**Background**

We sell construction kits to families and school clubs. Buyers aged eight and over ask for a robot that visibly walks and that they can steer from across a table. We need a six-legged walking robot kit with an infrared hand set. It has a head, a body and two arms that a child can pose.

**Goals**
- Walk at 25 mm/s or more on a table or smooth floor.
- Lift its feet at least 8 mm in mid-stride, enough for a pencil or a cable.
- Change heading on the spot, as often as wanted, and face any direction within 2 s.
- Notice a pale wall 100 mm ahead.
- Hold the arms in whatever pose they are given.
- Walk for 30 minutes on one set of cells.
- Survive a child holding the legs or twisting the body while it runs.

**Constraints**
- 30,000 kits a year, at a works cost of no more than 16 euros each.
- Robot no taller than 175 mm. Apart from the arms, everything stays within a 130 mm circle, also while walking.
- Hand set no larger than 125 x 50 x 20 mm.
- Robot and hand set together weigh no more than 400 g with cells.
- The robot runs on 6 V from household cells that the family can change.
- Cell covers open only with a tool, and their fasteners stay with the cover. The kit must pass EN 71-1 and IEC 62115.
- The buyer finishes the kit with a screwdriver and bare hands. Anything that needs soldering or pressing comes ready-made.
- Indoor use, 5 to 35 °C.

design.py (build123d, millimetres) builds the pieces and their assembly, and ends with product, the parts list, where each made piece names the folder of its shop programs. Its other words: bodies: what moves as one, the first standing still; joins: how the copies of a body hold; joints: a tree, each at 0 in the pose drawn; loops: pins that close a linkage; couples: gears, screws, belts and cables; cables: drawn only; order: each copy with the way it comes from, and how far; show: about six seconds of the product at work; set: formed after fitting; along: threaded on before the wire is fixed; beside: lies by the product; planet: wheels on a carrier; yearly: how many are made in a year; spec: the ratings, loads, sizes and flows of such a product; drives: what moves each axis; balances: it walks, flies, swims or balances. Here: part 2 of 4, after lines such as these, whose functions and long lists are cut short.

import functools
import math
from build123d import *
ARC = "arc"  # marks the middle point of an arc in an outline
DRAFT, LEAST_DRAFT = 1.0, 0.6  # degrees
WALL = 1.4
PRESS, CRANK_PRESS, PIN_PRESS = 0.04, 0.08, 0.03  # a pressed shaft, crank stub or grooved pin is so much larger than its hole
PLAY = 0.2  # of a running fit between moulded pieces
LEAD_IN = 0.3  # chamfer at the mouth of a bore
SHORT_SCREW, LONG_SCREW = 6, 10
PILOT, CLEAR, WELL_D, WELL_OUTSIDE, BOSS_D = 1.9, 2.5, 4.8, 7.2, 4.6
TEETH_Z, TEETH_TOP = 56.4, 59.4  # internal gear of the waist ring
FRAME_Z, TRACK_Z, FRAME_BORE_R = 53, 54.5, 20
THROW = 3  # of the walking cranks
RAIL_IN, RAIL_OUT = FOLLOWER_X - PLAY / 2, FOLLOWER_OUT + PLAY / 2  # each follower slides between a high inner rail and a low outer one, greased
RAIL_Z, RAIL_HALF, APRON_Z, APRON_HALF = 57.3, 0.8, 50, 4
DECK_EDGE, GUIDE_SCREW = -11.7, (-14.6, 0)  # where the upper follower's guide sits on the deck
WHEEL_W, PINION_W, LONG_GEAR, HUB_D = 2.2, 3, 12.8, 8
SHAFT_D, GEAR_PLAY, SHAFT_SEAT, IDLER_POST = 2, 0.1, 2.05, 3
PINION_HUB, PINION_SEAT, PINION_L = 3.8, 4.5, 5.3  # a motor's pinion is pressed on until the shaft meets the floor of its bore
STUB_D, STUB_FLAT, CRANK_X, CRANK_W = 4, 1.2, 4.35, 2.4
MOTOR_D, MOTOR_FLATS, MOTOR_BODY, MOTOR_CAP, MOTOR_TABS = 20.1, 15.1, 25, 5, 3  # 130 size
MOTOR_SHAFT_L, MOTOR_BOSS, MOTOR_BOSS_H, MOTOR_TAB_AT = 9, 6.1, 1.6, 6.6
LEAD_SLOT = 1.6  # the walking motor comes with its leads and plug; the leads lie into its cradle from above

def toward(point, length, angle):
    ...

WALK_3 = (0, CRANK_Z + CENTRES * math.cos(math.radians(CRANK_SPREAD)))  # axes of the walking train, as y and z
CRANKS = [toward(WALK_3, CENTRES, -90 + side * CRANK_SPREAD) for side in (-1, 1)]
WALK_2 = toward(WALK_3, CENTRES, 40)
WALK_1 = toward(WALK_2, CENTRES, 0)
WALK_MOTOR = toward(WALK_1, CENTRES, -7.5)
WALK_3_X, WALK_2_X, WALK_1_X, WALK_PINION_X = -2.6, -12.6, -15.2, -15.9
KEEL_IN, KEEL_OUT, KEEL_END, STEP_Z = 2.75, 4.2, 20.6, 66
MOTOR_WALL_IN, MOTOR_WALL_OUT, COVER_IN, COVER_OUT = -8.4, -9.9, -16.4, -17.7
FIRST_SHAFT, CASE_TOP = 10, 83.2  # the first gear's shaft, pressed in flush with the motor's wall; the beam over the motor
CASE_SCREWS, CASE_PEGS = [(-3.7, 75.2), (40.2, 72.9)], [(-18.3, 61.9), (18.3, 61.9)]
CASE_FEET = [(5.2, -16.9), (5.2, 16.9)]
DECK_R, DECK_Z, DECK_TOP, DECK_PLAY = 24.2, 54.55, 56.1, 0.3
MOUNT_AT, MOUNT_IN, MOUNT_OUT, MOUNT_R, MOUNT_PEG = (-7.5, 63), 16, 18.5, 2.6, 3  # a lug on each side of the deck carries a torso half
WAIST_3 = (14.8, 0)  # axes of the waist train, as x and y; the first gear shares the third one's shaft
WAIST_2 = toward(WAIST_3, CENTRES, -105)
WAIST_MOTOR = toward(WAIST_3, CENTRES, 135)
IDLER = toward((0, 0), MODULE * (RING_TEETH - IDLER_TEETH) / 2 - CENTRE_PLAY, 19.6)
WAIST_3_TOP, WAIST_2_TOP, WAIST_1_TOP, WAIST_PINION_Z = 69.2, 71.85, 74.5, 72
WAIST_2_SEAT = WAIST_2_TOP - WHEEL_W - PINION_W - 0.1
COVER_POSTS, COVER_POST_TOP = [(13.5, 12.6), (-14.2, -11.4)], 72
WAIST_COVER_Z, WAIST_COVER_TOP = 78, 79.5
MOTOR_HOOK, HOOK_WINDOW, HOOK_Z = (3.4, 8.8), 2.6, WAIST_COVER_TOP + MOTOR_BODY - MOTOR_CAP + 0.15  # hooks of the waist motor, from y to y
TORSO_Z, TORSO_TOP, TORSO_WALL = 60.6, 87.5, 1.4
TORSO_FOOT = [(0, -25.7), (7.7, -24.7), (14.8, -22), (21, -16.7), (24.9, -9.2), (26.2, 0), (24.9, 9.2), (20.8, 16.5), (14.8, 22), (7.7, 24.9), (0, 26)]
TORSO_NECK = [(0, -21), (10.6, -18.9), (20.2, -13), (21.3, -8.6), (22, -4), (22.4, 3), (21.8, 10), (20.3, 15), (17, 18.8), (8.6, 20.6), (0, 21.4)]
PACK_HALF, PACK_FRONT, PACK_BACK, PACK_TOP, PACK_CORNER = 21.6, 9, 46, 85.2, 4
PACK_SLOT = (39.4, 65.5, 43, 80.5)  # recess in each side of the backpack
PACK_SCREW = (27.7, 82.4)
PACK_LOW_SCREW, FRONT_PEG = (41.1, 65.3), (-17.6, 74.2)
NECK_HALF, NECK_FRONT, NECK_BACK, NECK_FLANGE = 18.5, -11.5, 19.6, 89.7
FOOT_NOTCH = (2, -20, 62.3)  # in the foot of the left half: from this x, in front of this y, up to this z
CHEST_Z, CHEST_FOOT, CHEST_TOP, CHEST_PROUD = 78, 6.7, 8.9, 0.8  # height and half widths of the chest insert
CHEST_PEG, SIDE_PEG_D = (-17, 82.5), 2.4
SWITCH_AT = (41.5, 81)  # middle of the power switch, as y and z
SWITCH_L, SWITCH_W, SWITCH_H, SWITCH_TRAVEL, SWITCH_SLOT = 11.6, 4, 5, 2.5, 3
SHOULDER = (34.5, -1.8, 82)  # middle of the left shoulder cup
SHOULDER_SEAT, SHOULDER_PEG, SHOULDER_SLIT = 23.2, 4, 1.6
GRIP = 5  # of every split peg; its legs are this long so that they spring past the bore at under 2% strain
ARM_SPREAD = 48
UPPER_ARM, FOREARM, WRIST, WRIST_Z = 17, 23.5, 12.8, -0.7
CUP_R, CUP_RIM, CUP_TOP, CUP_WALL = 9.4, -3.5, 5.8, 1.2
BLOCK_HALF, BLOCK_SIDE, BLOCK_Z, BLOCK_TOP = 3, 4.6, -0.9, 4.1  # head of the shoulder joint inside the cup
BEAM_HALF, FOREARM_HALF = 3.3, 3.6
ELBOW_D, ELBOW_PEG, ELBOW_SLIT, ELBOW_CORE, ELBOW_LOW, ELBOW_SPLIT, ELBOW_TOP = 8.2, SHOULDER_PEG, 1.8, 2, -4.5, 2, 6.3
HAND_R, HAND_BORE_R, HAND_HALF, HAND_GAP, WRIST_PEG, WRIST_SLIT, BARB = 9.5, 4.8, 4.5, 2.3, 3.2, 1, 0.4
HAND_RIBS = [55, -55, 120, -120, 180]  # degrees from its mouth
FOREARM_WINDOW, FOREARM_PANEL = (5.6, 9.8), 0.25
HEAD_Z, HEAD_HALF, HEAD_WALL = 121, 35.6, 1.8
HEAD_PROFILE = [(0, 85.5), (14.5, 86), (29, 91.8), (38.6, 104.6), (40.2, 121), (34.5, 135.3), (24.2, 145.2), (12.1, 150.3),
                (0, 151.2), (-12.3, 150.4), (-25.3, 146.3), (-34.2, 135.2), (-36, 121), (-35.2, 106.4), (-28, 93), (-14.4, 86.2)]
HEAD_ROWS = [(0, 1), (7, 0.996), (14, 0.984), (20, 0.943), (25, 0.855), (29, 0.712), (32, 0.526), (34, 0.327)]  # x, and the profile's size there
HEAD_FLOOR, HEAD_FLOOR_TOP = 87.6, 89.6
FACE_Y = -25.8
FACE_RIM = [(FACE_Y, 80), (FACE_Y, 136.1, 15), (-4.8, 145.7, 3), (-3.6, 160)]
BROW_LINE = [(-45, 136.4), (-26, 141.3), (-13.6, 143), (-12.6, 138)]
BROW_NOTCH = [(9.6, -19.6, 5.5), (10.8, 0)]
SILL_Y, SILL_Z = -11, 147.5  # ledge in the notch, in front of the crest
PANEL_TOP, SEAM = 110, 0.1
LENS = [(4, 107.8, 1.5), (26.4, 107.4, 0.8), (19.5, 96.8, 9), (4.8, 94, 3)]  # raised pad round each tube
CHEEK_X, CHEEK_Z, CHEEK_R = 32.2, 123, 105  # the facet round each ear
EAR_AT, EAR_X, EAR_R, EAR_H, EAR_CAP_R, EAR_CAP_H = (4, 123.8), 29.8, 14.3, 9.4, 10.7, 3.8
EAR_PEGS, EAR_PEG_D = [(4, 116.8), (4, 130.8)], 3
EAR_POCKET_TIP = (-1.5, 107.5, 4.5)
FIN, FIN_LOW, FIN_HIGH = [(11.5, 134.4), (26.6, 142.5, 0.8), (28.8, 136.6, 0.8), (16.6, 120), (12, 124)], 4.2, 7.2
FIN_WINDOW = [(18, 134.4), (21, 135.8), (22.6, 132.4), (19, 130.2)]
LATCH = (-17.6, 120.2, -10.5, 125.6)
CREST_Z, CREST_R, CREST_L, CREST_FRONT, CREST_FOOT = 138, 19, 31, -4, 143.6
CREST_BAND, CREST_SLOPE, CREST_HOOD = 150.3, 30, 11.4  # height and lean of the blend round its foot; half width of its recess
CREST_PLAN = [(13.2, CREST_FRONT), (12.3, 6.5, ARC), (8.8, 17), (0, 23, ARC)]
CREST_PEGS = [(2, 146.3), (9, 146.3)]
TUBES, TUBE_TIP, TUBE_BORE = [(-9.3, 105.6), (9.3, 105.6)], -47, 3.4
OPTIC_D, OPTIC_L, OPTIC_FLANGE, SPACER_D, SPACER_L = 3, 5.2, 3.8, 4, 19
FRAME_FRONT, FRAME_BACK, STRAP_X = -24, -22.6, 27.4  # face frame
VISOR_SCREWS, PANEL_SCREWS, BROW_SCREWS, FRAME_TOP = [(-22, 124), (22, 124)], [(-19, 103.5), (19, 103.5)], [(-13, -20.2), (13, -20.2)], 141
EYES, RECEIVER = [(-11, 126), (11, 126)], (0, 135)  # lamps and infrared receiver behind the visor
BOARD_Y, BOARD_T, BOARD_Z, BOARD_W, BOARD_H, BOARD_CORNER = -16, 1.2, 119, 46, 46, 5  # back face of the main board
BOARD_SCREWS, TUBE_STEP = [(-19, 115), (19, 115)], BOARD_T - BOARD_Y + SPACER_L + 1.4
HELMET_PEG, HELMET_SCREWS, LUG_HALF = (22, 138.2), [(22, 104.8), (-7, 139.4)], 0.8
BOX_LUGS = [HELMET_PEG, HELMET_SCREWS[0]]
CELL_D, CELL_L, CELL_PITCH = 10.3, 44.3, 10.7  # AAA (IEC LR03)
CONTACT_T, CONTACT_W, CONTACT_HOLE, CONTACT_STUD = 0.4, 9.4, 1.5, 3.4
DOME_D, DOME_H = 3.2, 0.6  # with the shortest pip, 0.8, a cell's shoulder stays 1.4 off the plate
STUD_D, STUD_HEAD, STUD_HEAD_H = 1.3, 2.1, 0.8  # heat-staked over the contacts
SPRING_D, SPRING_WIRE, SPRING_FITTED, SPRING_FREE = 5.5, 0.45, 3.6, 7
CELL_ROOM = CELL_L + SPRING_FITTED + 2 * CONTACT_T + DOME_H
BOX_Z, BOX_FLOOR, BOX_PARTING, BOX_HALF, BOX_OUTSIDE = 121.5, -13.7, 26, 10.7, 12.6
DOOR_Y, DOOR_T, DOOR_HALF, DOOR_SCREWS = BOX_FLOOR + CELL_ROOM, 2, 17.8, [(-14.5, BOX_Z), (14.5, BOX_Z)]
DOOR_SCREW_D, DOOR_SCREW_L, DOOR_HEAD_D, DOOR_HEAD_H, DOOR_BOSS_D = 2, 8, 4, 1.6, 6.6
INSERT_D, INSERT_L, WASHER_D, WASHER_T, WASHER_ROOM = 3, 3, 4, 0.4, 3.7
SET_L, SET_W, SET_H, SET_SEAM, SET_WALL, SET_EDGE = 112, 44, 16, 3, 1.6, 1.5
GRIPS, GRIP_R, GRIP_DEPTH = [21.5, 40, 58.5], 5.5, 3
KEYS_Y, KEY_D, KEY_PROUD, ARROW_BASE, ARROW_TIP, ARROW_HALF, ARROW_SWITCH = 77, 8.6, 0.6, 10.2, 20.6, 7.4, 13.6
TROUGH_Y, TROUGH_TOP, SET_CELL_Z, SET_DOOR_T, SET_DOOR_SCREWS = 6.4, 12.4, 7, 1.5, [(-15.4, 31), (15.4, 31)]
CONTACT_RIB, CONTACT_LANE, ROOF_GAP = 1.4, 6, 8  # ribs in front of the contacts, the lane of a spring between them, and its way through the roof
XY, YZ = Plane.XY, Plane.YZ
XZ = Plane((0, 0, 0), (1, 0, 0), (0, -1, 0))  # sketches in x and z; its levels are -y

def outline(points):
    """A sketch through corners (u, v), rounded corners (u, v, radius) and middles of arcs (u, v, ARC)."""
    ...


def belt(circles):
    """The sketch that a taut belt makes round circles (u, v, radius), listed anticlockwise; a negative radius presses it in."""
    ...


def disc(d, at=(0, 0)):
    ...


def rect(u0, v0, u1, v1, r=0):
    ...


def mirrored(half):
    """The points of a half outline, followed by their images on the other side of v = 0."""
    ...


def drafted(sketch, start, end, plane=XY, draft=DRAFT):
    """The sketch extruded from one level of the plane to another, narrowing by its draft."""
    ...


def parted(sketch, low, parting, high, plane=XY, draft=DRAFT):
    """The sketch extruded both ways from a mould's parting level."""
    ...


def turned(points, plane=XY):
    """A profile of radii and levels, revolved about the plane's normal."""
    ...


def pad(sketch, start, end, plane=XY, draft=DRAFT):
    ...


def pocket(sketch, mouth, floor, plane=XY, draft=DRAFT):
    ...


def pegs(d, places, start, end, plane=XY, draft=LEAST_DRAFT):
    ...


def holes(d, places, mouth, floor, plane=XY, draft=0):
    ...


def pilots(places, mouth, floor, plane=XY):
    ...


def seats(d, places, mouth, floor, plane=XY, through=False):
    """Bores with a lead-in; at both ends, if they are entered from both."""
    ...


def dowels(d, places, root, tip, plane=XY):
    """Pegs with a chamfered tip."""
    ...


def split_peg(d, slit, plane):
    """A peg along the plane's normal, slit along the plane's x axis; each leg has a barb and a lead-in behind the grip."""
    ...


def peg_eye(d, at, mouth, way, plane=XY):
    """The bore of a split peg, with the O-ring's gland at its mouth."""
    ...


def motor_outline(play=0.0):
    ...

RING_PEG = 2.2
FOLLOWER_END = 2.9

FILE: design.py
# ================================================================ gearbox
def make_deck():
    reach, (y, z) = CRANKS[1][0] + THROW + FOLLOWER_END + 0.25, MOUNT_AT
    opening = outline(mirrored([(RAIL_OUT, reach), (3, reach), (3, 15.6), (-0.5, 15.6), (-0.5, reach), (DECK_EDGE, reach)]))
    lug = drafted(belt([(y, z, MOUNT_R), (y, DECK_Z, MOUNT_R + 0.3)]), -20, 20, YZ, 0)
    with BuildPart() as deck:
        pad(disc(2 * DECK_R), DECK_Z, DECK_TOP, draft=0)
        pad(disc(2 * FRAME_BORE_R - DECK_PLAY) - disc(2 * FRAME_BORE_R - 2.8), DECK_Z, FRAME_Z + 0.2, draft=0)  # runs in the upper frame's bore
        holes(5.2, CASE_FEET, FRAME_Z, DECK_TOP - WALL)
        pad(rect(RAIL_OUT, -APRON_HALF, RAIL_OUT + WALL, APRON_HALF), DECK_Z, APRON_Z, draft=LEAST_DRAFT)  # the lower follower's outer rail
        for side in (-1, 1):  # posts that keep that follower on its pins, and the torso's lugs
            pad(rect(RAIL_OUT, side * 4.6, RAIL_OUT + WALL, side * 11), DECK_TOP, 64, draft=LEAST_DRAFT)
            add(lug & drafted(rect(side * MOUNT_IN, y - 5, side * MOUNT_OUT, y + 5), DECK_TOP, 70, draft=LEAST_DRAFT))
            seats(MOUNT_PEG + GEAR_PLAY, [MOUNT_AT], side * MOUNT_OUT, side * MOUNT_IN, YZ)
        pegs(BOSS_D, COVER_POSTS, DECK_TOP, COVER_POST_TOP)
        pegs(BOSS_D, [WAIST_2], DECK_TOP, WAIST_2_SEAT)
        pegs(BOSS_D, [WAIST_3], DECK_Z, 52.8)
        pegs(BOSS_D, [GUIDE_SCREW], DECK_Z, DECK_TOP + WALL - SHORT_SCREW)
        pegs(3.8, [WAIST_3], DECK_TOP, TEETH_Z - 0.1)
        pegs(5, [IDLER], DECK_TOP, TEETH_Z - 0.05)
        dowels(IDLER_POST, [IDLER], DECK_TOP, TEETH_TOP + 0.2)
        pocket(opening, DECK_TOP, FRAME_Z, draft=0)
        holes(CLEAR, CASE_FEET, DECK_TOP, DECK_Z)
        pilots(COVER_POSTS, COVER_POST_TOP, COVER_POST_TOP - SHORT_SCREW)
        pilots([GUIDE_SCREW], DECK_TOP, APRON_Z)
        seats(SHAFT_SEAT, [WAIST_3], TEETH_Z - 0.1, 53.9)
        seats(SHAFT_SEAT, [WAIST_2], WAIST_2_SEAT, 61.9)
    return deck.part


def inner_rail(side):
    """A rib between the cranks, on which a follower's blade bears."""
    pad(rect(-RAIL_HALF, RAIL_Z, RAIL_HALF, WALK_3[1] + 0.7), side * KEEL_OUT, side * RAIL_IN, YZ, 0)


def make_gearbox_left():
    rear = MOTOR_WALL_IN + MOTOR_BODY + 0.1
    plate = outline([(-KEEL_END, DECK_TOP), (KEEL_END, DECK_TOP), (KEEL_END, 63), (43.4, 63, 2.3), (43.4, 75.4, 2), (37.4, 76.4), (37.2, 79.2), (35.4, 80.4), (35.2, CASE_TOP, 1), (18.4, CASE_TOP, 1.5), (16.5, 77.6),
                     (-6, 77.6), (-19.9, 76.3, 2), (-KEEL_END, 64)])
    can = Pos(*WALK_MOTOR) * motor_outline(0.2)
    tabs = [(WALK_MOTOR[0] + side * MOTOR_TAB_AT, WALK_MOTOR[1]) for side in (-1, 1)]
    cup = disc(MOTOR_D + 3, WALK_MOTOR) & rect(0, WALK_MOTOR[1] - MOTOR_FLATS / 2, 50, WALK_MOTOR[1] + MOTOR_FLATS / 2)
    with BuildPart() as case:
        pad(plate + disc(4.6, PACK_SCREW), KEEL_IN, KEEL_OUT, YZ, 0)
        pad(cup, KEEL_OUT, rear + 1.2, YZ, LEAST_DRAFT)
        pocket(can, KEEL_IN, rear, YZ, LEAST_DRAFT)
        pocket(rect(WALK_MOTOR[0] - 6.6, 62, WALK_MOTOR[0] + 6.6, 64), KEEL_IN, KEEL_OUT, YZ, 0)
        seats(MOTOR_BOSS + 0.2, [WALK_MOTOR], rear, rear + 2, YZ)
        holes(3.6, tabs, rear, rear + 2, YZ)
        for y, z in tabs:
            pocket(rect(y - LEAD_SLOT / 2, z, y + LEAD_SLOT / 2, z + MOTOR_FLATS), rear, rear + 2, YZ, 0)
        pegs(BOSS_D, CASE_SCREWS, KEEL_IN, MOTOR_WALL_IN, YZ)
        pegs(4, CASE_PEGS, KEEL_IN, -KEEL_IN, YZ)
        dowels(RING_PEG, CASE_PEGS, -KEEL_IN, -KEEL_OUT - LEAD_IN, YZ)  # the cover's screws hold the plates together
        pegs(BOSS_D, [WALK_2], KEEL_IN, WALK_2_X + LONG_GEAR + 0.15, YZ)
        pegs(BOSS_D, [WALK_3], KEEL_OUT, 6.2, YZ)
        inner_rail(1)
        for x, y in CASE_FEET:
            pad(rect(y - 2.3, DECK_TOP, y + 2.3, 62.6), KEEL_OUT, x + 2.2, YZ, LEAST_DRAFT)
        pilots(CASE_FEET, DECK_TOP, DECK_Z + SHORT_SCREW + 1)
        pilots(CASE_SCREWS, MOTOR_WALL_IN, 0, YZ)
        seats(STUB_D + GEAR_PLAY, CRANKS, KEEL_IN, KEEL_OUT, YZ)
        seats(SHAFT_SEAT, [WALK_3], KEEL_IN, 5.1, YZ)
        seats(SHAFT_SEAT, [WALK_2], WALK_2_X + LONG_GEAR + 0.15, 3.35, YZ)
        holes(CLEAR, [PACK_SCREW, PACK_LOW_SCREW, FRONT_PEG], KEEL_IN, KEEL_OUT, YZ)
    return case.part


def make_gearbox_middle():
    with BuildPart() as case:
        pad(outline([(-KEEL_END, DECK_TOP), (KEEL_END, DECK_TOP), (KEEL_END, 62.8), (19.2, 64.4), (16.2, STEP_Z), (16.2, STEP_Z + 1.3), (-6.5, STEP_Z + 1.3), (-KEEL_END, 64.4)]), -KEEL_OUT, -KEEL_IN, YZ, 0)
        pad(outline([(-KEEL_IN, STEP_Z - 0.1), (-KEEL_IN, STEP_Z + 1.3), (MOTOR_WALL_OUT, STEP_Z + 1.4), (MOTOR_WALL_OUT, STEP_Z)]), -16.2, 6.5, XZ, 0)
        pad(outline([(-6.5, STEP_Z), (35, STEP_Z), (42.8, 71, 1), (42.8, 75.4, 1), (30, 77.6), (-6.5, 77.6, 1)]), MOTOR_WALL_OUT, MOTOR_WALL_IN, YZ, 0)
        pegs(4.4, [WALK_3], -KEEL_IN, -6.2, YZ)
        inner_rail(-1)
        seats(SHAFT_SEAT, [WALK_3], -KEEL_IN, -5.1, YZ)
        seats(STUB_D + GEAR_PLAY, CRANKS, -KEEL_IN, -KEEL_OUT, YZ)
        seats(RING_PEG - PRESS, CASE_PEGS, -KEEL_IN, -KEEL_OUT, YZ)
        for d, places in ((SHAFT_D - PRESS, [WALK_1]), (MOTOR_BOSS + 0.1, [WALK_MOTOR])):
            seats(d, places, MOTOR_WALL_IN, MOTOR_WALL_OUT, YZ)
        for d, places in ((HUB_D + 0.6, [WALK_2]), (CLEAR, CASE_SCREWS)):
            holes(d, places, MOTOR_WALL_IN, MOTOR_WALL_OUT, YZ)
    return case.part


def cover_outline(inset):
    return belt([(*CASE_SCREWS[0], 3.6 - inset), (*WALK_2, 9.4 - inset), (*WALK_1, 9.4 - inset), (*WALK_MOTOR, 5.5 - inset), (*CASE_SCREWS[1], 3.5 - inset), (*WALK_1, 9.4 - inset), (*WALK_2, 9.4 - inset)])


def make_gearbox_cover():
    seat, shaft_end = MOTOR_WALL_OUT - WALL, MOTOR_WALL_IN - FIRST_SHAFT - 0.1
    with BuildPart() as cover:
        pad(cover_outline(0), MOTOR_WALL_OUT, COVER_OUT, YZ)
        room = drafted(cover_outline(1.2), -9, COVER_IN, YZ).cut(*[drafted(disc(6.9, at), COVER_OUT, -8, YZ, LEAST_DRAFT) for at in CASE_SCREWS])
        add(room, mode=Mode.SUBTRACT)
        pegs(4, [WALK_2], COVER_IN, WALK_2_X - 0.15, YZ)
        pegs(BOSS_D, [WALK_1], COVER_IN, WALK_1_X - 0.15, YZ)
        pegs(BOSS_D, [WALK_1], COVER_OUT, shaft_end - 1, YZ)
        seats(SHAFT_SEAT, [WALK_1], WALK_1_X - 0.15, shaft_end, YZ)
        seats(SHAFT_SEAT, [WALK_2], WALK_2_X - 0.15, COVER_OUT + 1, YZ)
        seats(PINION_HUB + 0.6, [WALK_MOTOR], COVER_IN, COVER_OUT, YZ)
        holes(WELL_D, CASE_SCREWS, COVER_OUT, seat, YZ, LEAST_DRAFT)
        holes(CLEAR, CASE_SCREWS, seat, MOTOR_WALL_OUT, YZ)
    return cover.part


def make_waist_gear_cover():
    with BuildPart() as cover:
        pad(outline([(-17.8, -15, 3.6), (-10, -15), (14.6, -12.6, 2), (17.2, -6), (17.2, 16.2, 3.6), (-1.9, 16.2, 2), (-1.9, -4), (-9, -7.8), (-17.8, -7.8, 3.6)]), WAIST_COVER_Z, WAIST_COVER_TOP, draft=0)
        pegs(WELL_OUTSIDE - 0.1, COVER_POSTS, WAIST_COVER_Z, COVER_POST_TOP)
        pegs(BOSS_D, [WAIST_3], WAIST_COVER_Z, WAIST_1_TOP + 0.15)
        pegs(4.1, [WAIST_2], WAIST_COVER_Z, WAIST_2_TOP + 0.15)
        for side in (-1, 1):  # hooks on the motor's flats catch the rim of its can
            x = WAIST_MOTOR[0] + side * (MOTOR_FLATS / 2 + 0.05)
            hook = [(0.22, WAIST_COVER_TOP), (0, HOOK_Z), (-0.5, HOOK_Z), (-0.5, HOOK_Z + 0.5), (0.3, HOOK_Z + 2), (1.2, HOOK_Z + 2), (1.7, WAIST_COVER_TOP)]
            arm = drafted(outline([(x + side * u, z) for u, z in hook]), -MOTOR_HOOK[1], -MOTOR_HOOK[0], XZ, 0)
            add(arm & drafted(rect(x - 5, MOTOR_HOOK[0], x + 5, MOTOR_HOOK[1]), WAIST_COVER_TOP, HOOK_Z + 2, draft=LEAST_DRAFT))
            pocket(rect(x - side * HOOK_WINDOW, MOTOR_HOOK[0], x + side * 0.22, MOTOR_HOOK[1]), WAIST_COVER_TOP, WAIST_COVER_Z, draft=0)
        seats(MOTOR_BOSS + 0.1, [WAIST_MOTOR], WAIST_COVER_TOP, WAIST_COVER_Z)
        for at, gear_top in ((WAIST_3, WAIST_1_TOP), (WAIST_2, WAIST_2_TOP)):
            seats(SHAFT_SEAT, [at], gear_top + 0.15, WAIST_COVER_Z + 0.1)
        holes(WELL_D, COVER_POSTS, WAIST_COVER_TOP, COVER_POST_TOP + WALL, draft=LEAST_DRAFT)
        holes(CLEAR, COVER_POSTS, COVER_POST_TOP + WALL, COVER_POST_TOP)
    return cover.part


# ================================================================ torso; both halves are drawn on the +x side
def across(sketch, reach, draft=LEAST_DRAFT):
    """A sketch in y and z, drawn out from the middle plane toward +x."""
    return drafted(sketch, 0, reach, YZ, draft)


@functools.cache
def torso_body(inset):
    """Half of the faceted trunk, a little longer than the torso at both ends."""
    def section(z):
        share = (z - TORSO_Z) / (TORSO_TOP - TORSO_Z)
        spots = [Vector(*a) + (Vector(*b) - Vector(*a)) * share for a, b in zip(TORSO_FOOT, TORSO_NECK)]
        spots = [p - p.normalized() * inset for p in spots]
        return (XY.offset(z) * outline([(p.X, p.Y, ARC if i % 2 else 0) for i, p in enumerate(spots)])).outer_wire()

    return Solid.make_loft([section(TORSO_Z - 1), section(TORSO_TOP + 1)], ruled=True)


def pack_body(inset):
    y, z = PACK_SCREW
    r, top = 4.1 - inset, PACK_TOP - inset
    foot = math.sqrt(r * r - (top - z) ** 2) if r > top - z else 0
    side = [(PACK_FRONT + inset, TORSO_Z + inset), (PACK_BACK - inset, TORSO_Z + inset, PACK_CORNER - inset), (PACK_BACK - inset, top, PACK_CORNER - inset),
            (y + foot, top), (y, z + r, ARC), (y - foot, top), (PACK_FRONT + inset, top)]
    body = across(outline(side), PACK_HALF - inset)
    return body if inset else body.fillet(0.9, body.faces().sort_by(Axis.X)[-1].edges())


def neck_plan(grow):
    half, front, back = NECK_HALF + grow, NECK_FRONT - grow, NECK_BACK + grow
    return outline([(0, front), (half, front + 0.3, 4 + grow), (half, back - 0.3, 7 + grow), (0, back)])


def chest_outline(grow):
    return outline([(side * (half + grow), z, r) for side, half, z, r in ((1, CHEST_FOOT, CHEST_Z - grow, 1.2), (1, CHEST_TOP, TORSO_TOP + 0.1 + 4 * grow, 0),
                                                                           (-1, CHEST_TOP, TORSO_TOP + 0.1 + 4 * grow, 0), (-1, CHEST_FOOT, CHEST_Z - grow, 1.2))])


@functools.cache
def torso_shell():
    shoulder, (y, z) = [SHOULDER[1:]], SWITCH_AT
    trunk = torso_body(0) & across(rect(-40, TORSO_Z, 40, TORSO_TOP), 30)
    room = torso_body(TORSO_WALL) & across(rect(-40, TORSO_Z - 3, 40, TORSO_TOP - TORSO_WALL), 30)
    collar = drafted(neck_plan(0), TORSO_TOP - 1.2, NECK_FLANGE + 2, draft=0) & across(rect(-40, 80, 40, NECK_FLANGE + WALL), 30)
    with BuildPart() as shell:
        add([trunk, pack_body(0), collar])
        pad(rect(-7, NECK_FLANGE, 8, NECK_FLANGE + 1.2), NECK_HALF - 0.5, NECK_HALF + 1.6, YZ, 0)  # holds the head down
        pegs(8.4, shoulder, 21, SHOULDER_SEAT, YZ)
        add([room, pack_body(TORSO_WALL), drafted(neck_plan(-1.2), 80, 95, draft=0)], mode=Mode.SUBTRACT)
        holes(7.8, shoulder, SHOULDER_SEAT + 3, SHOULDER_SEAT, YZ)
        pegs(7.8, shoulder, SHOULDER_SEAT, SHOULDER_SEAT - GRIP, YZ)
        pad(rect(SHOULDER[1] - 2.6, SHOULDER[2], SHOULDER[1] + 2.6, TORSO_TOP - 1), SHOULDER_SEAT - 2, SHOULDER_SEAT - GRIP, YZ, LEAST_DRAFT)  # ties the boss to the roof
        peg_eye(SHOULDER_PEG, SHOULDER[1:], SHOULDER_SEAT, -1, YZ)
        mount = drafted(disc(BOSS_D - 0.1, MOUNT_AT), 26, MOUNT_OUT + 0.05, YZ, LEAST_DRAFT)  # stands on the deck's lug
        web = drafted(outline([(MOUNT_OUT + 0.5, MOUNT_AT[1]), (26, MOUNT_AT[1]), (26, 72), (MOUNT_OUT + 0.5, MOUNT_AT[1] + 2)]), -15, 15, XZ, 0)
        add(mount.fuse(web & drafted(rect(MOUNT_AT[0] - 0.55, TORSO_Z, MOUNT_AT[0] + 0.55, 75), 26, MOUNT_OUT, YZ, LEAST_DRAFT)) & torso_body(TORSO_WALL / 2))
        dowels(MOUNT_PEG, [MOUNT_AT], MOUNT_OUT + 0.05, MOUNT_IN + 0.1, YZ)
        add(drafted(disc(BOSS_D, CHEST_PEG), 20, CHEST_TOP - 0.6, YZ) & torso_body(TORSO_WALL / 2))
        pocket(chest_outline(SEAM), -CHEST_PEG[0] - 1.6, 30, XZ, 0)
        holes(SIDE_PEG_D + PLAY, [CHEST_PEG], 5, CHEST_TOP + 1.9, YZ)
        pad(rect(PACK_SLOT[0] - 1, TORSO_Z + 1, PACK_BACK - 1, PACK_TOP - 2, 2.4), PACK_HALF - 1, PACK_HALF - TORSO_WALL - 0.4, YZ, 0)
        pocket(rect(*PACK_SLOT, 1.7), PACK_HALF, PACK_HALF - 0.4, YZ, 10)
        cage = drafted(rect(y - SWITCH_H / 2 - WALL, z - SWITCH_W / 2 - WALL - 0.1, 50, 90), PACK_HALF - 1, 0, YZ, LEAST_DRAFT)  # for the switch
        add(cage & pack_body(TORSO_WALL / 2))
        pocket(rect(y - SWITCH_H / 2 - 0.14, z - SWITCH_W / 2 - 0.14, y + SWITCH_H / 2 + 0.14, z + SWITCH_W / 2 + 0.14), 0, SWITCH_L / 2 + 0.1, YZ, LEAST_DRAFT)
        pocket(rect(y - SWITCH_H / 2 + 0.1, z - 1.4, y + SWITCH_H / 2, z + SWITCH_W / 2 - 0.1), SWITCH_L / 2, PACK_HALF - TORSO_WALL - 0.4, YZ, LEAST_DRAFT)
        pocket(rect(y - 5, z - SWITCH_SLOT / 2, y + 6, z + SWITCH_SLOT / 2), 0, SWITCH_TRAVEL + 0.5, YZ, 0)
    return shell.part


def well(at, mouth, seat, foot, within):
    """A sunk boss for a screw along x: its head lies on the seat, and the boss ends at the foot."""
    add(drafted(disc(WELL_OUTSIDE, at), mouth, foot, YZ, LEAST_DRAFT) & within)
    holes(WELL_D + 0.02 * (mouth - seat) - 0.15, [at], mouth, seat, YZ, LEAST_DRAFT)
    holes(CLEAR, [at], seat, foot, YZ)


def make_torso_left():
    inside = PACK_HALF - TORSO_WALL / 2
    with BuildPart() as half:
        add(torso_shell())
        well(PACK_SCREW, PACK_HALF, KEEL_OUT + WALL, KEEL_OUT, pack_body(TORSO_WALL / 2))
        holes(6.2, [PACK_SCREW], PACK_HALF, PACK_HALF - 0.4, YZ)
        pocket(rect(-30, TORSO_Z - 2, FOOT_NOTCH[1], FOOT_NOTCH[2] + 0.2), 20, FOOT_NOTCH[0], YZ, LEAST_DRAFT)
        pegs(BOSS_D - 0.2, [PACK_LOW_SCREW], inside, KEEL_OUT, YZ)
        pad(rect(PACK_LOW_SCREW[0] - 1.6, TORSO_Z + 0.8, PACK_LOW_SCREW[0] + 1.6, PACK_LOW_SCREW[1]), inside, KEEL_OUT, YZ, LEAST_DRAFT)
        add(drafted(disc(4.5, FRONT_PEG), 20, KEEL_OUT, YZ, LEAST_DRAFT) & torso_body(TORSO_WALL / 2))
        pilots([PACK_LOW_SCREW], KEEL_OUT, KEEL_OUT + 10, YZ)
        holes(RING_PEG + 0.25, [FRONT_PEG], KEEL_OUT, KEEL_OUT + 4, YZ, LEAST_DRAFT)
    return half.part


def make_torso_right():
    inside, beyond = PACK_HALF - TORSO_WALL / 2, drafted(rect(-40, 50, 50, 95), 0.1, -10, YZ, 0)
    with BuildPart() as half:
        add(torso_shell())
        well(PACK_LOW_SCREW, PACK_HALF, WALL - KEEL_IN, -KEEL_IN, pack_body(TORSO_WALL / 2).fuse(pack_body(TORSO_WALL + 0.1).mirror(YZ)))
        pegs(BOSS_D, [PACK_SCREW], inside, -KEEL_IN, YZ)
        add(drafted(disc(4.2, FRONT_PEG), 20, -KEEL_IN, YZ, LEAST_DRAFT) & torso_body(TORSO_WALL / 2).fuse(beyond))
        dowels(RING_PEG, [FRONT_PEG], -KEEL_IN, -KEEL_OUT - 3, YZ)
        pilots([PACK_SCREW], -KEEL_IN, 10 - KEEL_IN, YZ)
        mirror(about=YZ, mode=Mode.REPLACE)
    return half.part


def make_chest_insert():
    foot, neck = TORSO_FOOT[0][1], TORSO_NECK[0][1]
    lean, back = math.degrees(math.atan2(neck - foot, TORSO_TOP - TORSO_Z)), -CHEST_PEG[0]

    def front(depth):
        facets = outline([(-12, depth + 2.4), (-3.6, depth), (3.6, depth), (12, depth + 2.4), (12, 12), (-12, 12)])
        return Pos(0, foot, TORSO_Z) * Rot(-lean, 0, 0) * drafted(facets, 10, 35, draft=0)

    with BuildPart() as insert:
        add(parted(chest_outline(0), back - 1.3, back, 26, XZ, LEAST_DRAFT) & front(-CHEST_PROUD))
        pegs(SIDE_PEG_D, [CHEST_PEG], -CHEST_TOP - 1.6, CHEST_TOP + 1.6, YZ, 0)
        add(drafted(outline([(-5.5, 79.3), (5.5, 79.3), (7.2, 86.3), (-7.2, 86.3)]), back - 1.3, 26, XZ) & front(WALL - CHEST_PROUD), mode=Mode.SUBTRACT)
    return insert.part


# ================================================================ arms; x runs along each link
def make_shoulder_joint():
    """Drawn in the upper arm's frame; its peg lies on the shoulder's axis."""
    reach = SHOULDER[0] - SHOULDER_SEAT
    root = toward((0, 0), -reach, 90 - ARM_SPREAD)
    axis = Plane((root[0], 0, root[1]), (0, 1, 0), (root[0], 0, root[1]))
    stem = belt([(0, 1.9, 2), (*toward((0, 0), 3.1 - reach, 90 - ARM_SPREAD), 2.6)])
    with BuildPart() as joint:
        add(parted(rect(-BLOCK_HALF, BLOCK_Z, BLOCK_HALF, BLOCK_TOP, 0.4), -BLOCK_SIDE, 0, BLOCK_SIDE, XZ, LEAST_DRAFT))
        pad(stem, -1.8, 1.8, XZ, 0)
        for side in (-1, 1):
            pocket(rect(1.2 - BLOCK_HALF, BLOCK_Z + 1.2, BLOCK_HALF - 1.2, BLOCK_TOP - 1.2, 0.4), side * BLOCK_SIDE, side * 0.7, XZ)
        add(turned([(0, 0), (3.6, 0), (3.6, -1.3), (2.4, -2), (0, -2)], axis))
        add(split_peg(SHOULDER_PEG, SHOULDER_SLIT, axis))
    return joint.part


def cup_plan(inset):
    r = CUP_R - inset
    return outline(mirrored([(-r, 0, ARC), (1.5, r - 0.1), (0.7 * r + 0.3, 0.72 * r), (r, 0.36 * r)]))


def cup_dome(inset):
    return Pos(0, 0, CUP_TOP - 40 - inset) * Rot(90, 0, 0) * Solid.make_sphere(40)


def cup_windows():
    return [drafted(rect(-2.1, way * (BLOCK_SIDE - 2.1), 2.1, way * (BLOCK_SIDE + 0.15)), CUP_TOP, BLOCK_Z, draft=LEAST_DRAFT) for way in (-1, 1)]


def make_upper_arm():
    end, side = UPPER_ARM - ELBOW_D / 2 - 0.3, BLOCK_SIDE + 0.1
    beam = outline(mirrored([(CUP_R - 1.5, BEAM_HALF + 0.3), (end - 1, BEAM_HALF), (UPPER_ARM, BEAM_HALF - 0.4)]))
    height = outline([(0, ELBOW_LOW), (30, ELBOW_LOW), (30, ELBOW_SPLIT), (end, ELBOW_SPLIT), (end - 0.1, 3.4), (CUP_R - 1.5, 4.6), (0, 4.6)])
    hook = [(side, 4.5), (side + 1.1, 4.5), (side + 1, BLOCK_Z - 1.8), (side + 0.1, BLOCK_Z - 1.8), (side - 0.45, BLOCK_Z - 0.5), (side - 0.45, BLOCK_Z), (side, BLOCK_Z)]
    with BuildPart() as arm:
        add(drafted(cup_plan(0), CUP_RIM, CUP_TOP + 1, draft=4) & cup_dome(0))
        add(drafted(beam, ELBOW_LOW, 5) & drafted(height, -9, 9, XZ, 0))
        pegs(ELBOW_D, [(UPPER_ARM, 0)], ELBOW_LOW, ELBOW_SPLIT)
        add(drafted(cup_plan(CUP_WALL), CUP_RIM, CUP_TOP, draft=4) & cup_dome(CUP_WALL), mode=Mode.SUBTRACT)
        pocket(rect(0, -5, CUP_R - CUP_WALL + 0.05, 5), ELBOW_LOW, CUP_RIM, draft=0)
        pocket(rect(CUP_R, 1.1 - BEAM_HALF, end - 1.1, BEAM_HALF - 1.1), ELBOW_LOW, 2.2)
        heel = (CUP_R - 0.9, 0)  # the beam ends round inside the cup, whose wall crosses it as a rib
        pad(disc(2 * BEAM_HALF, heel) & rect(0, -5, heel[0], 5), 4.5, ELBOW_LOW, draft=LEAST_DRAFT)
        pocket(disc(2 * BEAM_HALF - 2, heel) & rect(0, -5, heel[0] - 0.6, 5), ELBOW_LOW, 2.2, draft=LEAST_DRAFT)
        for way in (-1, 1):  # ribs and hooks that take the shoulder joint's head
            pad(rect(way * (BLOCK_HALF + 0.08), -2.2, way * (BLOCK_HALF + 1.3), 2.2), 5, 2.2, draft=0)
            pad(outline([(way * y, z) for y, z in hook]), -2, 2, YZ, 0)
        add(cup_windows(), mode=Mode.SUBTRACT)
        pad(rect(-BLOCK_HALF - 0.5, -0.5, BLOCK_HALF + 0.5, 0.5), 5, BLOCK_TOP + 0.1, draft=0)
        peg_eye(ELBOW_PEG, (UPPER_ARM, 0), ELBOW_SPLIT, -1)
        holes(ELBOW_D - 2, [(UPPER_ARM, 0)], ELBOW_LOW, ELBOW_SPLIT - GRIP)
    return arm.part


def make_forearm():
    start, low, socket = ELBOW_D / 2 + 0.3, WRIST_Z - FOREARM_HALF, WRIST - GRIP
    side = outline([(1, ELBOW_SPLIT + 0.1), (start, ELBOW_SPLIT + 0.1), (start, low), (WRIST, low), (WRIST, WRIST_Z + FOREARM_HALF), (start - 1, 5.2), (1, 5.2)])
    with BuildPart() as arm:
        add(turned([(0, ELBOW_SPLIT), (ELBOW_D / 2, ELBOW_SPLIT), (ELBOW_D / 2, ELBOW_TOP, 0.6), (0, ELBOW_TOP)]))
        add(parted(side, -FOREARM_HALF, 0, FOREARM_HALF, XZ))
        add(split_peg(ELBOW_PEG, ELBOW_SLIT, Plane((0, 0, ELBOW_SPLIT), (0, 1, 0), (0, 0, -1))))
        holes(ELBOW_CORE, [(0, 0)], -5, ELBOW_TOP - WALL)
        pocket(rect(FOREARM_WINDOW[0], -2.25, socket + 0.08, 2.25), ELBOW_TOP, low + 1.3, draft=LEAST_DRAFT)  # the hand's barbs open out in this window
        pocket(rect(FOREARM_WINDOW[0], -2.25, FOREARM_WINDOW[1], 2.25), ELBOW_TOP, WRIST_Z + 2.9, draft=LEAST_DRAFT)
        pocket(rect(start + 0.7, 0.7 - FOREARM_HALF, WRIST - 0.7, FOREARM_HALF - 0.7), low, low + FOREARM_PANEL, draft=10)
        peg_eye(WRIST_PEG, (0, WRIST_Z), WRIST, -1, YZ)
    return arm.part


def make_hand():
    middle = FOREARM - WRIST

    def jaws(inset):
        r = HAND_R - inset
        return Pos(middle, 0) * outline(mirrored([(-r, 0, ARC), (1.6, r - 0.15), (8.3 - 0.8 * inset, 4.8 - 0.5 * inset), (8.9 - inset, HAND_GAP - 0.5)]))

    def mouth(grow):
        return disc(2 * (HAND_BORE_R + grow), (middle, 0)) + rect(middle, -HAND_GAP - grow, middle + 12, HAND_GAP + grow)

    with BuildPart() as hand:
        add(parted(jaws(0) - mouth(0), -HAND_HALF, 0, HAND_HALF, draft=LEAST_DRAFT))
        for way in (-1, 1):
            pocket(jaws(1.15) - mouth(1), way * HAND_HALF, way * 0.6, draft=LEAST_DRAFT)
        add([parted(disc(1.2, toward((middle, 0), HAND_BORE_R + 0.1, angle)), -3, 0, 3) for angle in HAND_RIBS])
        pegs(6.4, [(0, 0)], 0, middle - HAND_R + 0.8, YZ, 0)
        add(split_peg(WRIST_PEG, WRIST_SLIT, Plane((0, 0, 0), (0, 0, 1), (-1, 0, 0))))
    return hand.part

# ================================================================ head
@functools.cache
def head_body(inset):
    """The helmet's outside from ear to ear, or a smaller body inside it."""
    def section(x, size):
        spots = [Vector(0, y, z - HEAD_Z) for y, z in HEAD_PROFILE]
        spots = [Vector(x * (1 - inset / HEAD_HALF), 0, HEAD_Z) + (p - p.normalized() * inset) * size for p in spots]
        return Wire([Edge.make_spline(spots, periodic=True, parameters=list(range(len(spots) + 1)))])

    rows = [(-x, size) for x, size in HEAD_ROWS[:0:-1]] + HEAD_ROWS
    return Solid.make_loft([section(x, size) for x, size in rows])


def cheek(inset):
    """What lies inside the facet round the left ear."""
    return Solid.make_cylinder(CHEEK_R - inset, 140, Plane((CHEEK_X - CHEEK_R, -70, CHEEK_Z), (0, 0, 1), (0, 1, 0)))


@functools.cache
def face_opening(gap):
    """What lies in front of the helmet's rim."""
    half = drafted(Pos(-gap, gap) * outline(FACE_RIM + [(-60, 160), (-60, 80)]), 40, 0, YZ, LEAST_DRAFT)
    return half.fuse(half.mirror(YZ))


def ear_pocket(grow):
    y, z, r = EAR_POCKET_TIP
    return belt([(*EAR_AT, EAR_R + 0.3 + grow), (y, z, r + grow)])


def crest_plan(grow):
    wide, long = 1 + grow / CREST_PLAN[0][0], 1 + grow / (CREST_PLAN[-1][1] - CREST_FRONT)
    half = [(x * wide, CREST_FRONT + (y - CREST_FRONT) * long, *kind) for x, y, *kind in CREST_PLAN]
    return outline(half + [(-x, *rest) for x, *rest in half[-2::-1]])


def helmet_openings():
    """For the neck, the crest and the cell door."""
    low, high, half = BOX_Z - BOX_OUTSIDE, BOX_Z + BOX_OUTSIDE, CREST_PLAN[0][0] + SEAM
    door = outline([(-1, low - 0.4), (DOOR_HALF + 0.3, low - 0.15, 4.6), (DOOR_HALF + 0.3, high + 0.15, 4.6), (-1, high + 0.4)])
    return [drafted(neck_plan(0), 80, 95, draft=0), drafted(crest_plan(SEAM) + rect(-half, -8, half, CREST_FRONT), CREST_FOOT - 0.2, 155, draft=0), drafted(door, -28, -45, XZ, 0)]


def helmet_boss(d, at, foot):
    add(drafted(disc(d, at), 32, foot, YZ, LEAST_DRAFT) & head_body(HEAD_WALL / 2))


@functools.cache
def helmet_shell():
    """The left half, without its screw bosses."""
    outside = head_body(0) & across(rect(-50, HEAD_FLOOR, 50, 160), 40) & cheek(0)
    room = head_body(HEAD_WALL) & drafted(rect(-50, HEAD_FLOOR_TOP - 0.2, 50, 160), -1, 40, YZ, LEAST_DRAFT) & cheek(HEAD_WALL)
    y0, z0, y1, z1 = LATCH
    with BuildPart() as shell:
        add(outside.cut(room.cut(drafted(ear_pocket(WALL), 34, EAR_X - WALL, YZ))))
        for at in CREST_PEGS:
            helmet_boss(BOSS_D + 0.2, at, 10)
        add(face_opening(0), mode=Mode.SUBTRACT)
        add(helmet_openings(), mode=Mode.SUBTRACT)
        pocket(ear_pocket(0.4), EAR_X + 3, EAR_X, YZ, 7)
        pocket(rect(y0 - SEAM, z0 - SEAM, y1 + 1, z1 + SEAM), 34, STRAP_X, YZ, 0)
        add(drafted(rect(y0 + 0.8, z0 - 4.2, y0 + 3, z0 - 0.9), 34, 28, YZ, 0).cut(cheek(0.4)), mode=Mode.SUBTRACT)
        holes(EAR_PEG_D + PLAY, EAR_PEGS, EAR_X, EAR_X - 2, YZ)
        holes(CLEAR, [EAR_AT], EAR_X, EAR_X - 2, YZ)
        holes(SIDE_PEG_D + PLAY, CREST_PEGS, 9, 15.5, YZ)
    return shell.part


def make_helmet_left():
    with BuildPart() as half:
        add(helmet_shell())
        for at, foot in zip([HELMET_PEG, *HELMET_SCREWS], (LUG_HALF, LUG_HALF, 0)):
            helmet_boss(BOSS_D + 0.1, at, foot)
        holes(CLEAR, [HELMET_PEG], 0, 4.5, YZ, LEAST_DRAFT)
        pilots(HELMET_SCREWS, 0, LONG_SCREW, YZ)
    return half.part


def make_helmet_right():
    with BuildPart() as half:
        add(helmet_shell())
        for at, foot in zip(HELMET_SCREWS, (LUG_HALF, 0)):
            helmet_boss(WELL_OUTSIDE + 0.5, at, foot)
        helmet_boss(BOSS_D, HELMET_PEG, LUG_HALF)
        pegs(RING_PEG, [HELMET_PEG], LUG_HALF, -4, YZ, 0)
        holes(WELL_D + 0.5, HELMET_SCREWS, 33, LUG_HALF + WALL, YZ, LEAST_DRAFT)
        holes(CLEAR, HELMET_SCREWS, 3, 0, YZ)
        mirror(about=YZ, mode=Mode.REPLACE)
    return half.part


@functools.cache
def face_skin():
    """The part of the head's wall that visor, brow and sensor panel share."""
    return (head_body(0) & face_opening(SEAM)).cut(head_body(HEAD_WALL))


def face_band(points):
    return drafted(outline(points), -40, 40, YZ, 0)


def brow_band():
    return face_band([(y + SEAM, z + SEAM) for y, z in BROW_LINE] + [(5, 138), (5, 160), (-45, 160)])


def make_visor():
    with BuildPart() as visor:
        add(face_skin() & face_band([(-45, PANEL_TOP + 0.35), (FACE_Y + 1, PANEL_TOP + SEAM)] + BROW_LINE[::-1]))
        for at in VISOR_SCREWS:
            add(drafted(disc(BOSS_D + 0.3, at), 40, -FRAME_FRONT, XZ, LEAST_DRAFT) & head_body(HEAD_WALL / 2))
        holes(PILOT + 0.1, VISOR_SCREWS, -FRAME_FRONT, SHORT_SCREW - FRAME_BACK + 1.2, XZ, LEAST_DRAFT)
    return visor.part


def make_brow():
    with BuildPart() as brow:
        add(face_skin() & brow_band())
        notch = outline(BROW_NOTCH + [(-x, *rest) for x, *rest in BROW_NOTCH[::-1]])
        add(drafted(rect(-12, SILL_Y, 12, CREST_FRONT - 1.2), 155, SILL_Z - 1.2, draft=LEAST_DRAFT) & head_body(HEAD_WALL / 2))
        pocket(notch, 155, SILL_Z, draft=0)
        pocket(notch & rect(-20, -30, 20, SILL_Y + 0.2), 155, 140, draft=0)
        for at in BROW_SCREWS:
            add(drafted(disc(BOSS_D + 0.3, at), 155, FRAME_TOP, draft=LEAST_DRAFT) & head_body(HEAD_WALL / 2))
        pilots(BROW_SCREWS, FRAME_TOP, FRAME_TOP - WALL + SHORT_SCREW + 0.6)
    return brow.part


def make_sensor_panel():
    with BuildPart() as panel:
        add(face_skin() & face_band([(-45, PANEL_TOP - 0.3), (FACE_Y + 1, PANEL_TOP), (FACE_Y + 1, 80), (-45, 80)]))
        for way in (-1, 1):
            lens = drafted(outline([(way * x, z, r) for x, z, r in LENS]), 0.3 - FACE_Y, 40, XZ, LEAST_DRAFT)
            add((lens & head_body(-0.4)).cut(head_body(HEAD_WALL / 2)))
        with Locations(*[(x, 0, z) for x, z in TUBES]):
            add(turned([(0, -FRAME_FRONT), (3.2, -FRAME_FRONT), (3.3, 32.6), (3.3, 34), (2.8, -TUBE_TIP, 0.6), (0, -TUBE_TIP)], XZ))
        for at in PANEL_SCREWS:
            add(drafted(disc(BOSS_D + 0.3, at), 40, -FRAME_FRONT, XZ, LEAST_DRAFT) & head_body(HEAD_WALL / 2))
        holes(TUBE_BORE + 0.2, TUBES, TUBE_STEP, -TUBE_TIP, XZ, LEAST_DRAFT)
        holes(SPACER_D + 0.5, TUBES, -FRAME_FRONT, TUBE_STEP, XZ, LEAST_DRAFT)
        pilots(PANEL_SCREWS, -FRAME_FRONT, SHORT_SCREW - FRAME_BACK + 0.6, XZ)
    return panel.part


def make_face_frame():
    half = [(12, 94.5, 4), (22, 98.5, 4), (STRAP_X - 0.6, 112, 4), (STRAP_X, 119), (STRAP_X, 127), (22, 137.5, 4), (16, FRAME_TOP, 2)]
    y0, z0, y1, z1 = LATCH
    strap = outline([(STRAP_X - 2, FRAME_FRONT), (STRAP_X, FRAME_FRONT), (29.4, y0 - 1.6), (29.5, y0), (CHEEK_X + 0.9, y0, 0.5), (CHEEK_X + 0.9, y0 + 2.6, 0.5), (CHEEK_X - 0.1, y0 + 2.7),
                     (CHEEK_X - 0.2, y1), (30, y1), (28.2, y0), (STRAP_X - 2, FRAME_BACK)])
    ear = drafted(strap, z0 - 1, z1 + 1, draft=0) & drafted(rect(20, z0 - 0.07, 40, z1 + 0.07), -FRAME_FRONT, -y1 - 1, XZ, LEAST_DRAFT)
    with BuildPart() as frame:
        pad(outline(half + [(-x, *rest) for x, *rest in half[::-1]]), -FRAME_FRONT, -FRAME_BACK, XZ, 0)
        add([ear, ear.mirror(YZ)])
        pegs(BOSS_D, BOARD_SCREWS, -FRAME_BACK, BOARD_T - BOARD_Y, XZ)
        for x, y in BROW_SCREWS:
            pad(rect(x - 2.5, FRAME_TOP - WALL, x + 2.5, FRAME_TOP), -FRAME_BACK, -y - 2.5, XZ, LEAST_DRAFT)
        holes(CLEAR, BROW_SCREWS, FRAME_TOP, FRAME_TOP - WALL)
        pilots(BOARD_SCREWS, BOARD_T - BOARD_Y, -FRAME_FRONT, XZ)
        holes(CLEAR, PANEL_SCREWS + VISOR_SCREWS, -FRAME_FRONT, -FRAME_BACK, XZ)
        seats(SPACER_D + 0.4, TUBES, -FRAME_BACK, -FRAME_FRONT, XZ)
        holes(7, [RECEIVER], -FRAME_FRONT, -FRAME_BACK, XZ)
        for x, z in EYES:
            pocket(rect(x - 5, z - 6, x + 5, z + 6, 4), -FRAME_FRONT, -FRAME_BACK, XZ, 0)
    return frame.part


def crest_body(inset):
    with BuildPart() as body:
        with BuildSketch(XY.offset(CREST_Z)):
            with Locations((0, CREST_FRONT)):
                Ellipse(CREST_R - inset, CREST_L - inset)
            split(bisect_by=YZ)
        revolve(axis=Axis((0, 0, CREST_Z), (0, 1, 0)))
    return body.part


def make_crest():
    level, half = CREST_PEGS[0][1], CREST_PLAN[0][0]
    band = drafted(crest_plan(0) + rect(-half, -15, half, CREST_FRONT), CREST_BAND, CREST_Z + CREST_R + 0.5, draft=CREST_SLOPE)
    with BuildPart() as crest:
        add(parted(crest_plan(0), CREST_FOOT, level, 160, draft=LEAST_DRAFT) & crest_body(0))
        add(drafted(rect(-20, -10, 20, 30), CREST_BAND, 160, draft=0).cut(band), mode=Mode.SUBTRACT)
        pegs(SIDE_PEG_D, CREST_PEGS, -15, 15, YZ, 0)
        add(drafted(crest_plan(-WALL), CREST_FOOT, 160) & drafted(rect(-20, CREST_FRONT + 3.1, 20, 30), CREST_FOOT, 160) & crest_body(WALL), mode=Mode.SUBTRACT)
        recess = drafted(outline([(-6, SILL_Z), (CREST_FRONT + 1.7, SILL_Z), (CREST_FRONT + 1.9, 160), (-6, 160)]), -CREST_HOOD, CREST_HOOD, YZ, 0)
        add(recess & crest_body(1.1), mode=Mode.SUBTRACT)
    return crest.part


def make_ear_ring_left():
    top, seat = EAR_X + EAR_H, EAR_X + EAR_H - 2
    with BuildPart() as ring:
        with Locations((0, *EAR_AT)):
            add(turned([(EAR_R - WALL, EAR_X), (EAR_R - 0.1, EAR_X), (EAR_R, EAR_X + FIN_LOW), (EAR_R - 0.1, top - 2), (EAR_R - 0.5, top - 2), (EAR_R - 0.55, top - 1),
                        (EAR_R - 1.6, top), (EAR_CAP_R + 0.3, top), (EAR_CAP_R + 0.25, seat), (0, seat), (0, seat - WALL), (EAR_R - WALL - 0.1, seat - WALL)], YZ))
        pad(outline(FIN) - disc(2 * EAR_R - 1.4, EAR_AT), EAR_X + FIN_LOW, EAR_X + FIN_HIGH, YZ, 3)
        pocket(outline(FIN_WINDOW), EAR_X + FIN_HIGH, EAR_X + FIN_LOW, YZ, 3)
        pegs(EAR_PEG_D + 1.2, EAR_PEGS, seat - WALL, EAR_X, YZ)
        pegs(EAR_PEG_D, EAR_PEGS, EAR_X, EAR_X - 2, YZ, 0)
        holes(BOSS_D + 0.4, [EAR_AT], seat, seat - WALL, YZ)
    return ring.part


def make_ear_ring_right():
    with BuildPart() as ring:
        add(make_ear_ring_left().mirror(YZ))
    return ring.part


def make_ear_cap():
    r, top = EAR_CAP_R, 2 + EAR_CAP_H
    with BuildPart() as cap:
        add(turned([(r - 1.2, 0), (r, 0), (r - 0.05, 2.6), (r - 0.4, 3.4, ARC), (r - 1.2, 3.9), (5.5, top - 0.6, ARC), (1, top), (0, top), (0, top - WALL), (2, top - WALL), (5.5, top - WALL - 0.6, ARC), (r - 1.25, 2.3)]))
        pegs(BOSS_D + 0.2, [(0, 0)], top - 1, 2 - EAR_H)  # one screw from inside the helmet holds cap and ring
        pilots([(0, 0)], 2 - EAR_H, 2)
    return cap.part


# ================================================================ cells and their contacts
CELL_SPOTS = [(u * CELL_PITCH / 2, BOX_Z + v * CELL_PITCH / 2) for u, v in ((-1, -1), (-1, 1), (1, 1), (1, -1))]  # in series, from minus to plus
TERMINAL_HOLES = [(-CONTACT_STUD, -CONTACT_STUD), (CONTACT_STUD, CONTACT_STUD)]
BRIDGE_HOLES = [(0, -CONTACT_STUD), (0, CONTACT_STUD)]
TERMINAL_DOMES, BRIDGE_DOMES = [(0, 0)], [(-CELL_PITCH / 2, 0), (CELL_PITCH / 2, 0)]
TERMINAL_PLAN = (-CONTACT_W / 2, -CONTACT_W / 2, CONTACT_W / 2, CONTACT_W / 2, 1)
BRIDGE_PLAN = (-(CELL_PITCH + CONTACT_W) / 2, -CONTACT_W / 2, (CELL_PITCH + CONTACT_W) / 2, CONTACT_W / 2, 1)


def domes(places):
    """Embossed in a contact: each meets a cell's pip, or centres a spring."""
    dome = turned([(0, 0), (DOME_D / 2 + DOME_H, 0), (DOME_D / 2, DOME_H), (0, DOME_H)])
    add([Pos(*at, CONTACT_T) * dome for at in places])
    add([Pos(*at) * dome for at in places], mode=Mode.SUBTRACT)


def make_terminal():
    with BuildPart() as plate:
        extrude(rect(*TERMINAL_PLAN), CONTACT_T)
        holes(CONTACT_HOLE, TERMINAL_HOLES, 0, CONTACT_T)
        domes(TERMINAL_DOMES)
    return plate.part


def make_bridge():
    with BuildPart() as plate:
        extrude(rect(*BRIDGE_PLAN), CONTACT_T)
        holes(CONTACT_HOLE, BRIDGE_HOLES, 0, CONTACT_T)
        domes(BRIDGE_DOMES)
    return plate.part


def make_cell_spring():
    with BuildPart() as spring:
        extrude(disc(SPRING_D) - disc(SPRING_D - 2 * SPRING_WIRE), SPRING_FITTED)
    return spring.part


def box_square(half, r):
    return rect(-half, BOX_Z - half, half, BOX_Z + half, r)


def studs(places, face, way, staked):
    """Studs through the contacts on a face of constant y: with their heads, or as moulded."""
    plate = face + way * CONTACT_T
    tail = STUD_HEAD_H * (STUD_HEAD / STUD_D) ** 2
    pegs(STUD_D, places, -face, -plate - (0 if staked else way * tail), XZ, 0)
    if staked:
        pegs(STUD_HEAD, places, -plate, -plate - way * STUD_HEAD_H, XZ, 0)


def insert_holes(places, face, way, plane=XY):
    """Under a door: the room in which a retaining washer travels, and below it the hole of the insert."""
    floor = face + way * WASHER_ROOM
    holes(WASHER_D + 0.5, places, face, floor, plane, LEAST_DRAFT)
    holes(INSERT_D, places, floor, floor + way * INSERT_L, plane)
    holes(CLEAR, places, floor, floor + way * (INSERT_L + 1), plane, DRAFT)


def make_cell_box(staked=True):
    front, terminals = WALL - BOX_FLOOR, [CELL_SPOTS[0], CELL_SPOTS[3]]
    with BuildPart() as box:
        add(parted(box_square(BOX_OUTSIDE, 2.8), front, -BOX_PARTING, -DOOR_Y, XZ, LEAST_DRAFT))
        for x, z in DOOR_SCREWS:
            pad(disc(DOOR_BOSS_D, (x, z)) + rect(0.8 * x, z - DOOR_BOSS_D / 2, x, z + DOOR_BOSS_D / 2), -BOX_PARTING, -DOOR_Y, XZ, LEAST_DRAFT)
        for y, z in BOX_LUGS:  # lugs that the helmet's bosses clamp
            way = math.copysign(1, z - BOX_Z)
            lug = outline([(y - 7, BOX_Z + way * (BOX_OUTSIDE - 0.5)), (y - 2.6, z + way * 2.6), (BOX_PARTING, z + way * 2.7), (BOX_PARTING, BOX_Z + way * (BOX_OUTSIDE - 0.5))])
            add(drafted(lug - disc(CLEAR, (y, z)), -2, 2, YZ, 0) & drafted(rect(-LUG_HALF - 0.04, 90, LUG_HALF + 0.04, 150), -BOX_PARTING, 0, XZ, LEAST_DRAFT))
        pocket(box_square(BOX_HALF + 0.5, 1.5), -DOOR_Y, -BOX_FLOOR, XZ, LEAST_DRAFT)
        studs([(x + u, z - v) for x, z in terminals for u, v in TERMINAL_HOLES] + [(0, CELL_SPOTS[1][1] + v) for _, v in BRIDGE_HOLES], BOX_FLOOR, 1, staked)
        for x, z in terminals:  # the leads lie in these slots
            pocket(rect(x - 1, z - 9, x + 1, z + 1), front, -BOX_FLOOR - 0.05, XZ, 0)
        insert_holes(DOOR_SCREWS, -DOOR_Y, 1, XZ)
    return box.part


def make_cell_door(staked=True):
    with BuildPart() as door:
        pad(rect(-DOOR_HALF, BOX_Z - BOX_OUTSIDE, DOOR_HALF, BOX_Z + BOX_OUTSIDE, 4.5), -DOOR_Y, -DOOR_Y - DOOR_T, XZ, 3)
        studs([(x + v, BOX_Z) for x, _ in CELL_SPOTS[1:3] for _, v in BRIDGE_HOLES], DOOR_Y, -1, staked)
        holes(DOOR_HEAD_D + 0.4, DOOR_SCREWS, -DOOR_Y - DOOR_T, -DOOR_Y - WALL, XZ)
        holes(DOOR_SCREW_D + PLAY, DOOR_SCREWS, -DOOR_Y, -DOOR_Y - WALL, XZ)
    return door.part


def make_main_board():
    with BuildPart() as board:
        extrude(rect(-BOARD_W / 2, -BOARD_H / 2, BOARD_W / 2, BOARD_H / 2, BOARD_CORNER), BOARD_T)
        holes(CLEAR, [(x, z - BOARD_Z) for x, z in BOARD_SCREWS], 0, BOARD_T)
    return board.part


# ================================================================ hand set; y runs from its heel to its nose
TROUGH_END, CONTACT_TOP, SET_DOOR_EAR = TROUGH_Y + CELL_ROOM, SET_CELL_Z + CONTACT_W / 2, SET_SEAM + 0.2
TROUGH_ENDS = [(TROUGH_Y, 1), (TROUGH_END, -1)]  # each end wall, and the way it faces
KEY_SWITCHES = [toward((0, KEYS_Y), ARROW_SWITCH, 90 * k) for k in range(4)] + [(0, KEYS_Y)]


def set_plan(inset):
    half, crest = SET_W / 2, 2.5
    reach = math.sqrt((GRIP_R + crest) ** 2 - (GRIP_R - GRIP_DEPTH + crest) ** 2)
    side = [(half - 3, 3, 3)]
    for y in GRIPS:
        side += [(half - crest, y - reach - 0.01, crest), (half + GRIP_R - GRIP_DEPTH, y, -GRIP_R), (half - crest, y + reach + 0.01, crest)]
    circles = side + [(0, SET_L - half, half)] + [(-x, y, r) for x, y, r in side[::-1]]
    return belt([(x, y, r - inset) for x, y, r in circles])


def key_plans(grow):
    arrow = outline([(ARROW_BASE, -ARROW_HALF, 0.8), (ARROW_TIP, 0, 1), (ARROW_BASE, ARROW_HALF, 0.8)])
    arrow = Face(arrow.outer_wire().offset_2d(grow)) if grow else arrow
    return [Pos(0, KEYS_Y) * Rot(0, 0, 90 * k) * arrow for k in range(4)] + [disc(KEY_D + 2 * grow, (0, KEYS_Y))]


def set_door_plan(grow):
    x, y = SET_DOOR_SCREWS[1]
    half, ear = BOX_HALF + 0.9 + grow, 3.4 + grow
    side = [(half, TROUGH_Y - 0.8 - grow, 1), (half, y - ear), (x, y - ear), (x + ear, y, ARC), (x, y + ear), (half, y + ear), (half, TROUGH_END + 0.8 + grow, 1)]
    return outline(side + [(-u, *rest) for u, *rest in side[::-1]])


def lead_slots():
    return [drafted(rect(x - 1, TROUGH_END - 0.3, x + 1, TROUGH_END + 2), SET_H, SET_CELL_Z + 2.5) for x in (-CELL_PITCH / 2, CELL_PITCH / 2)]


def trough(top):
    """The room of the hand set's cells, open toward the door."""
    return drafted(rect(-BOX_HALF - 0.2, TROUGH_Y + CONTACT_RIB, BOX_HALF + 0.2, TROUGH_END - CONTACT_RIB), SET_DOOR_T, top, draft=LEAST_DRAFT)
